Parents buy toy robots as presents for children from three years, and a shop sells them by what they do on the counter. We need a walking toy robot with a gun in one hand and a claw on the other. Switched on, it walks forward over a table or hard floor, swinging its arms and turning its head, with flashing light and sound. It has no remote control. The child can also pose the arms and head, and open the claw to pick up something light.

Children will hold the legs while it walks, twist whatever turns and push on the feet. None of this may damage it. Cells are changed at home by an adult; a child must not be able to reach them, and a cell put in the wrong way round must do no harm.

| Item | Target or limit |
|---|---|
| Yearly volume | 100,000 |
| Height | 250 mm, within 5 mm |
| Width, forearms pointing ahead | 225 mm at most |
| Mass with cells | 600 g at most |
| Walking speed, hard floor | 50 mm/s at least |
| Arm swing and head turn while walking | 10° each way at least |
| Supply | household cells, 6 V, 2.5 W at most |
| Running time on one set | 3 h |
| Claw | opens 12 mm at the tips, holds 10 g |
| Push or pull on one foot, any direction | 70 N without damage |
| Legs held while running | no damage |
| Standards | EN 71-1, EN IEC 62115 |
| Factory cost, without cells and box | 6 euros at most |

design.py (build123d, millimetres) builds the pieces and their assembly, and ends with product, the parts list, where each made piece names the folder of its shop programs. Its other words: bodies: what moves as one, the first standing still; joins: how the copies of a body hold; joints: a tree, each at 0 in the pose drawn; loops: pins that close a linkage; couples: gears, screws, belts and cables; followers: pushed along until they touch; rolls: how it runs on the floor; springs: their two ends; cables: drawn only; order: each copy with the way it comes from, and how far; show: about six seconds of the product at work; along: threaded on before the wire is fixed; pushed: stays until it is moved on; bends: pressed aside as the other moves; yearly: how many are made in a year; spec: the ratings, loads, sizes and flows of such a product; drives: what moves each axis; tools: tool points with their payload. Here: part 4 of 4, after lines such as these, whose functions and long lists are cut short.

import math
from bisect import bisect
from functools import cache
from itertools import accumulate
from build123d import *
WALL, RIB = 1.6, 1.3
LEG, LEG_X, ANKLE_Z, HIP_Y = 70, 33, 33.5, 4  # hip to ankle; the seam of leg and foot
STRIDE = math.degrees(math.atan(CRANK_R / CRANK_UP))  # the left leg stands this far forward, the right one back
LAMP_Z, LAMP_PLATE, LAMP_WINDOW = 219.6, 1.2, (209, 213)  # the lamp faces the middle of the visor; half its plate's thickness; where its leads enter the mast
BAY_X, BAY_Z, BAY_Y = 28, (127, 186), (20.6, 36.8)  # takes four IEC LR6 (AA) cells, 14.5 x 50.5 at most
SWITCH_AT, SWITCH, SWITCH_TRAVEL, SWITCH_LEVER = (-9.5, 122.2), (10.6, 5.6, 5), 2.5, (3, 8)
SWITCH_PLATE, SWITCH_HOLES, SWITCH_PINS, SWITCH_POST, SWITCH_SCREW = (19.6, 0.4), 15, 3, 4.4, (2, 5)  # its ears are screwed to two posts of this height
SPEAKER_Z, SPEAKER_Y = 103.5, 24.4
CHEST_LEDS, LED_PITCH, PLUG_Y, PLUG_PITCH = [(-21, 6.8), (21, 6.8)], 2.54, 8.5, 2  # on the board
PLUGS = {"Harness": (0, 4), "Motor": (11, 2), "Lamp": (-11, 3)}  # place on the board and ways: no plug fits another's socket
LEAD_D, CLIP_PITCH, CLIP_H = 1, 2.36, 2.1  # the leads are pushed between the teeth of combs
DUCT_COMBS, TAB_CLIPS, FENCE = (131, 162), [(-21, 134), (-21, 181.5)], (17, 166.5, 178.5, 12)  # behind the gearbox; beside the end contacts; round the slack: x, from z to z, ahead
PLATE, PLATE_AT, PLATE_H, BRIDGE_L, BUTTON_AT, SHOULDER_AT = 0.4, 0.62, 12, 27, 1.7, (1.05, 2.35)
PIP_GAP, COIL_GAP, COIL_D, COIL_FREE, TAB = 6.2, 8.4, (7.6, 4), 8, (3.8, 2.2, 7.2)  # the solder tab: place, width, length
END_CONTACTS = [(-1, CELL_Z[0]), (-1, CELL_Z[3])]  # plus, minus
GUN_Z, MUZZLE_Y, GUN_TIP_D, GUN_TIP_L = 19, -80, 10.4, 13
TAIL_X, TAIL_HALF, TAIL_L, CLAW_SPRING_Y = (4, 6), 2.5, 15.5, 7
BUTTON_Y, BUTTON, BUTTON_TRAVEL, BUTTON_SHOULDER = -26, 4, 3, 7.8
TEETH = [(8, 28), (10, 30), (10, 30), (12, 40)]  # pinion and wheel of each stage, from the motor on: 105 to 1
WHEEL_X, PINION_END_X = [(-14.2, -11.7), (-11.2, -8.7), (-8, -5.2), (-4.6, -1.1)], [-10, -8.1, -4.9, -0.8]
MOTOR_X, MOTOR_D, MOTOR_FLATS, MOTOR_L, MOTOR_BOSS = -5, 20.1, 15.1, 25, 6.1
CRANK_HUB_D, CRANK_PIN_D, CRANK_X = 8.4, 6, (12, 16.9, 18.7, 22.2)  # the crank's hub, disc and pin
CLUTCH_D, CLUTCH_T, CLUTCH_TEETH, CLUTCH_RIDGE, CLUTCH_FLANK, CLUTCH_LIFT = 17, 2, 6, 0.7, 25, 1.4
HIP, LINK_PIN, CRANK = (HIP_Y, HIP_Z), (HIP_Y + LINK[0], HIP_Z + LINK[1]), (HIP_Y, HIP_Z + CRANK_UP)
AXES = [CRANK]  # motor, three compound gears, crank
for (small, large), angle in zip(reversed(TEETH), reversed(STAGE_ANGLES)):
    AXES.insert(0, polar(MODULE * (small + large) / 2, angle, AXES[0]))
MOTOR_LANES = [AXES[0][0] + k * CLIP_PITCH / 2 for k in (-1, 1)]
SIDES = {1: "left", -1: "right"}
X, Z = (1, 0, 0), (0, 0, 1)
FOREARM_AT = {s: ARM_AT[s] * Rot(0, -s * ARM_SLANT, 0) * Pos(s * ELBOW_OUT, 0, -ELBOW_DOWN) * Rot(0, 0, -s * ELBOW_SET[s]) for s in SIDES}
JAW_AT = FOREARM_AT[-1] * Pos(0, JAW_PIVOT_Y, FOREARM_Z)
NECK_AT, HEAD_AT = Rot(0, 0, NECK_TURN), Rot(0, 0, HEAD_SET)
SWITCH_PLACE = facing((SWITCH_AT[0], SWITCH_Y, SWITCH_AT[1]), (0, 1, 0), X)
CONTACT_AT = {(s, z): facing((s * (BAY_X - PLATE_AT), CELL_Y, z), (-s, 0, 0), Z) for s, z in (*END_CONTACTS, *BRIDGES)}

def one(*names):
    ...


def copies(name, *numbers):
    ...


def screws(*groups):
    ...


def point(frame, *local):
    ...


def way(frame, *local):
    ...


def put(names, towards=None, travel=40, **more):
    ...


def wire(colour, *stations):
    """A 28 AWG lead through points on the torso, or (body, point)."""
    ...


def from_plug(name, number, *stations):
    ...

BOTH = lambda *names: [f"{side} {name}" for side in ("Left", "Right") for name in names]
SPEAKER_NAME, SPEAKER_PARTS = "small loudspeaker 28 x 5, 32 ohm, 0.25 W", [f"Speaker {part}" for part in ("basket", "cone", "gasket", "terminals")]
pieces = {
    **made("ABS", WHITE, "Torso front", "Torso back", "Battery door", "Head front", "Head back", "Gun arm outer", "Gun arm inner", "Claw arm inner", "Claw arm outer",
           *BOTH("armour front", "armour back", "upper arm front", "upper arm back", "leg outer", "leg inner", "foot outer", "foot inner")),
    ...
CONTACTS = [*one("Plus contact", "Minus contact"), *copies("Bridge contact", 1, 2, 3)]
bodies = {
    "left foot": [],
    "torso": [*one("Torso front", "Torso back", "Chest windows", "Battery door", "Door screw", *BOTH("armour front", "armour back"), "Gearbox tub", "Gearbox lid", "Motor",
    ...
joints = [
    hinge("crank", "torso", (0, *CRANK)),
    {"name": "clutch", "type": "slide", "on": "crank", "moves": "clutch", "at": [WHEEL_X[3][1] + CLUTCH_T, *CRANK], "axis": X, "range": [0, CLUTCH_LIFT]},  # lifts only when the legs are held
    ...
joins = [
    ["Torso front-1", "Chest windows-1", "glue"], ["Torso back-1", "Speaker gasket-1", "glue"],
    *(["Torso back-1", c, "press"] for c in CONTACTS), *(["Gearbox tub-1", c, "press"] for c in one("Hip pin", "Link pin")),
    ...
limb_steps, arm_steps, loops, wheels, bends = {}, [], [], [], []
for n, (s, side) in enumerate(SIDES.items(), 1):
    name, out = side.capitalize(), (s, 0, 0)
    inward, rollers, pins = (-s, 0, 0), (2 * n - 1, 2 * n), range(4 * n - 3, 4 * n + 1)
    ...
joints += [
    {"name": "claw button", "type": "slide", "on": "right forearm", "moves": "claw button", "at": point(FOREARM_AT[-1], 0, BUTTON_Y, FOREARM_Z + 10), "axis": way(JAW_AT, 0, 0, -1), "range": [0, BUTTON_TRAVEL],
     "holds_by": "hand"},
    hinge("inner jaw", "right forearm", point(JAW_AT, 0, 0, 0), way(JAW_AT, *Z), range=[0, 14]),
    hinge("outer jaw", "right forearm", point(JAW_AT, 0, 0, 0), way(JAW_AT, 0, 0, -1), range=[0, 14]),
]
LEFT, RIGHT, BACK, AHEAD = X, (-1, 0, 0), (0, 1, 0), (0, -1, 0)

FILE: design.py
order = [
    {"group": "gearbox", "steps": [
        put("Gearbox tub-1"), put(["Short shaft-1", *copies("Long shaft", 1, 2)], LEFT, 20), *(put(c, LEFT, 25) for c in one("First gear", "Second gear", "Third gear")),
        {"group": "crank", "steps": [put("Crank-2"), put("Crank shaft-1", LEFT, 10)]}, put("@crank", RIGHT, 40),
        *(put(c, LEFT, 35) for c in one("Output gear", "Clutch ring", "Clutch spring", "Clutch carrier")), put("Gearbox lid-1", LEFT, 35), put(screws("gearbox"), LEFT, 35), put("Crank-1", LEFT, 15),
        {"group": "motor", "steps": [put(one("Motor", "Motor shaft")), put("Motor pinion-1", RIGHT, 10)]}, put("@motor", LEFT, 35), put(one("Hip pin", "Link pin"), LEFT, 70)]},
    *({"group": name, "steps": steps} for name, steps in limb_steps.items()),
    {"group": "neck", "steps": [put("Neck post-1"), put("Friction ring-5", Z, 28), put("LED-3", way(NECK_AT, *BACK), 8)]},
    {"group": "chassis", "steps": [  # four screws keep legs and rods on, so that it is handled as one
        put("@gearbox"), put("@left leg", LEFT, 40), put("Washer screw-1", LEFT, 20), put("Arm rod-1", LEFT, 25), put("Washer screw-3", LEFT, 20),
        put("@right leg", RIGHT, 40), put("Washer screw-2", RIGHT, 20), put("Arm rod-2", RIGHT, 25), put("Washer screw-4", RIGHT, 20)]},
    {"group": "board", "steps": [put("Board-1"), put([f"{name} socket-1" for name in PLUGS], BACK, 10), put(copies("LED", 1, 2), AHEAD, 10)]},
    {"group": "back", "steps": [
        put("Torso back-1"), put(CONTACTS, BACK, 30), put(one("Switch body", "Switch lever"), AHEAD, 45), put(copies("Switch screw", 1, 2), AHEAD, 45), put(one(*SPEAKER_PARTS), AHEAD, 35)]},
    {"group": "face", "steps": [put("Head front-1"), put("Visor-1", way(HEAD_AT, *BACK), 30)]},
    put("Torso front-1"), put("Chest windows-1", BACK, 50), put("@board", BACK, 45), put(copies("Short screw", 5, 6), BACK, 45),  # the front lies on its face, and all else is laid in it
    put("@chassis", BACK, 90), put("Motor plug-1", BACK, 35), put("@neck", BACK, 20),
    *(put(f"@{side} rocker", path=[[5.6 * s, 0, 0], [0, 30, 0]]) for s, side in SIDES.items()),  # the other hand holds the rod's eye to the pin
    put("Lamp plug-1", BACK, 35), put("Harness plug-1", BACK, 35), put("@back", BACK, 45), put(screws("torso"), BACK, 45),
    put(one(*BOTH("armour front")), AHEAD, 45), *arm_steps,
    put(one(*BOTH("armour back")), BACK, 45), put(screws("armour"), BACK, 40),
    put("@face", way(HEAD_AT, *AHEAD), 30), put("Head back-1", way(HEAD_AT, *BACK), 30), put(screws("head"), way(HEAD_AT, *BACK), 35),
    put("Crest-1", Z, 20), put("Ear cap-1", way(HEAD_AT, *LEFT), 15), put("Ear cap-2", way(HEAD_AT, *RIGHT), 15),
    put(copies("Cell", 1, 2, 3, 4), BACK, 25), put("Battery door-1", turn={"at": [0, BAY_Y[1], BAY_Z[1] + 1.8], "axis": X, "angle": 6}, path=[[0, 0.2, -1.9], [0, 15, 0]]), put("Door screw-1", BACK, 15),
]

# One rail: four AA cells, 6 V, 0.4 A in all, through the slide switch, which is the only stop, then a Schottky diode and a 0.75 A resettable fuse on the board. The bay's shoulders keep a reversed cell from its contact.
# The cells' plus goes to the switch's middle pin, and the board's lead to the pin on the robot's left: the lever is drawn off, and slides that way to run.
# Harness plug, from the torso's back: 1 cells' minus; 2 plus from the switch; 3, 4 speaker (0.11 A, transistor). Lamp plug: 1, 3 the visor's LED, diffused and wide-angle (14 mA, transistor).
# Motor plug: 0.23 A at its rated load and 0.6 A stalled, through a resettable fuse of its own that holds 0.25 A and trips by 0.5 A.
# The chest LEDs and the voice chip stand on the board. There are no brakes, encoders or sensors.
# Motor, lamp and back are each wired on the bench and end in their own plug; the lamp's crimped contacts pass down the neck before they go in theirs.
# The back's leads lie in combs behind the gearbox, and have 45 mm of slack above it, between the fences, so that they are plugged in while the back is open.
DUCT_Y, MOTOR_ROOF = BAY_Y[0] - WALL - 0.7, AXES[0][1] + MOTOR_FLATS / 2 + 2.3
tab = lambda k: point(CONTACT_AT[END_CONTACTS[k]], TAB[0], PLATE_H / 2 + TAB[2], PLATE / 2)
clip = lambda k: [(TAB_CLIPS[k][0] + d, DUCT_Y, TAB_CLIPS[k][1]) for d in (-1.6, 1.6)]
duct = lambda lane: [(lane * CLIP_PITCH, DUCT_Y, z + d) for z in DUCT_COMBS[::-1] for d in (2, -2)]
slack = lambda z: [(9, -8, z), (14.5, -3.5, z), (9, 1, z), (-9, 4, z), (-14.5, 8.5, z), (-9, 13, z)]
switch_pin = lambda k: point(SWITCH_PLACE, k * SWITCH_PINS, 0, -SWITCH[2] - SWITCH_PLATE[1] - 3)
motor_tab = lambda k: (MOTOR_X + MOTOR_L + 3, AXES[0][0] + k * MOTOR_D * 0.33, AXES[0][1])
in_neck = lambda *p: ("neck", point(NECK_AT, *p))
cables = [
    wire("black", *from_plug("Harness", 1, *slack(173.6), (-5, 15.5, 177), (-9, 17.8, 181), *clip(1)[::-1], (-25.5, 16.8, 182), tab(1))),
    wire("red", *from_plug("Harness", 2, *slack(170), (-4, 16, 168.5), *duct(-1), (-3.6, 18.4, 124.8), (-5.9, 19.8, 122.5), switch_pin(1))),
    wire("red", tab(0), (-25.6, 16.6, 135.8), *clip(0), (-14.5, DUCT_Y, 131), (-10.8, 18.2, 125.5), (-9.6, 20, 122.6), switch_pin(0)),
    *(wire("yellow", *from_plug("Harness", n, *slack(z), (lane * CLIP_PITCH - 2, 15.6, z - 1), *duct(lane), (x, 18.4, 118), (x, SPEAKER_Y - 3.9, SPEAKER_Z + 8.9)))
      for n, lane, x, z in ((3, 0, -1.3, 171.2), (4, 1, 1.3, 172.4))),
    *(wire(colour, *from_plug("Lamp", n, (9 + k, -10, 176.5), (1.2 + k * 0.7, -0.6, 182), in_neck(k * 0.7, 0, 190), in_neck(k * 0.7, 0, 207), in_neck(k * 0.7, 3.2, 211), in_neck(k, 9, 213), in_neck(k * 1.2, 10, 218),
                              in_neck(k * LED_PITCH / 2, LAMP_PLATE + 5, LAMP_Z))) for n, k, colour in ((1, -1, "blue"), (3, 1, "white"))),
    *(wire(colour, *from_plug("Motor", n, (-8.5 - k, -4, 167), (-2, lane - 1, 166.3), (3.5, lane, MOTOR_ROOF), (9, lane, MOTOR_ROOF), (19, lane, MOTOR_ROOF), (25, lane + k, 160.5), (26, lane + 4 * k, 155.5), motor_tab(k)))
      for n, k, lane, colour in zip((2, 1), (-1, 1), MOTOR_LANES, ("brown", "orange"))),
]


def walked(crank):
    """How far the left foot has come: its pawls hold it for the first half of each turn, and it rolls a double stride in the second."""
    turns, angle = divmod(crank, 360)
    return round(4 * LEG * math.sin(math.radians(STRIDE)) * (turns + (angle > 180) * (1 + math.cos(math.radians(angle))) / 2), 1)

product = {
    "name": "Walking toy robot with gun and claw",
    "yearly": 100000,
    "pieces": pieces,
    "bodies": bodies,
    "joins": joins,
    "joints": joints,
    "loops": loops,
    "couples": [{"follows": follower, "drive": driver, "ratio": -large / small, "between": one(a, b)} for (small, large), follower, driver, a, b in zip(
        TEETH, ("rotor", "first gear", "second gear", "third gear"), ("first gear", "second gear", "third gear", "crank"),
        ("Motor pinion", "First gear", "Second gear", "Third gear"), ("First gear", "Second gear", "Third gear", "Output gear"))][::-1],
    "followers": [{"joint": f"{which} jaw", "between": [f"Claw jaw-{n}", "Claw button-1"], "toward": -1} for n, which in ((1, "inner"), (2, "outer"))]
    + [{"joint": "neck", "between": one("Neck post", "Right rocker"), "pushed": True}],
    "springs": [{"copy": "Claw spring-1", "from": ["outer jaw", point(JAW_AT, -TAIL_X[0], CLAW_SPRING_Y, 0)], "to": ["inner jaw", point(JAW_AT, TAIL_X[0], CLAW_SPRING_Y, 0)]},
                {"copy": "Clutch spring-1", "from": ["clutch", [WHEEL_X[3][1] + CLUTCH_T, *CRANK]], "to": ["crank", [CRANK_X[0] - CLUTCH_T, *CRANK]]}],
    "bends": bends,
    "rolls": {"along": AHEAD, "wheels": wheels},
    "drives": [{"joint": "crank", "by": one("Motor", "Motor shaft"), "rated": 0.07, "peak": 0.085, "speed": 400}],  # 1 mN m at 7000 rpm through 105 to 1, of which two thirds arrive; the clutch slips at the peak
    "tools": [{"on": "Claw jaw-1", "at": point(JAW_AT, 0, -28, 0), "payload_kg": 0.01}, {"on": "Gun tip-1", "at": point(FOREARM_AT[1], 0, MUZZLE_Y - GUN_TIP_L, GUN_Z), "payload_kg": 0}],
    "cables": cables,
    "order": order,
    "show": [
        {"move": {"switch": SWITCH_TRAVEL}, "seconds": 0.3}, {"light": True, "seconds": 0.2},
        *({"move": {"crank": 60 * k, "roll": walked(60 * k)}, "seconds": 0.15, "steady": True} for k in range(1, 25)),
        {"move": {"claw button": BUTTON_TRAVEL, "right arm": -45, "right elbow": -40, "left arm": -20, "left elbow": -25}, "seconds": 1},
        {"move": {"claw button": 0, "right arm": 0, "right elbow": 0, "left arm": 0, "left elbow": 0}, "seconds": 1},
    ],
    "spec": {"size": [190, None, 250], "grams": 512, "volts": 6, "watts": 2.5, "run_hours": 3},
}
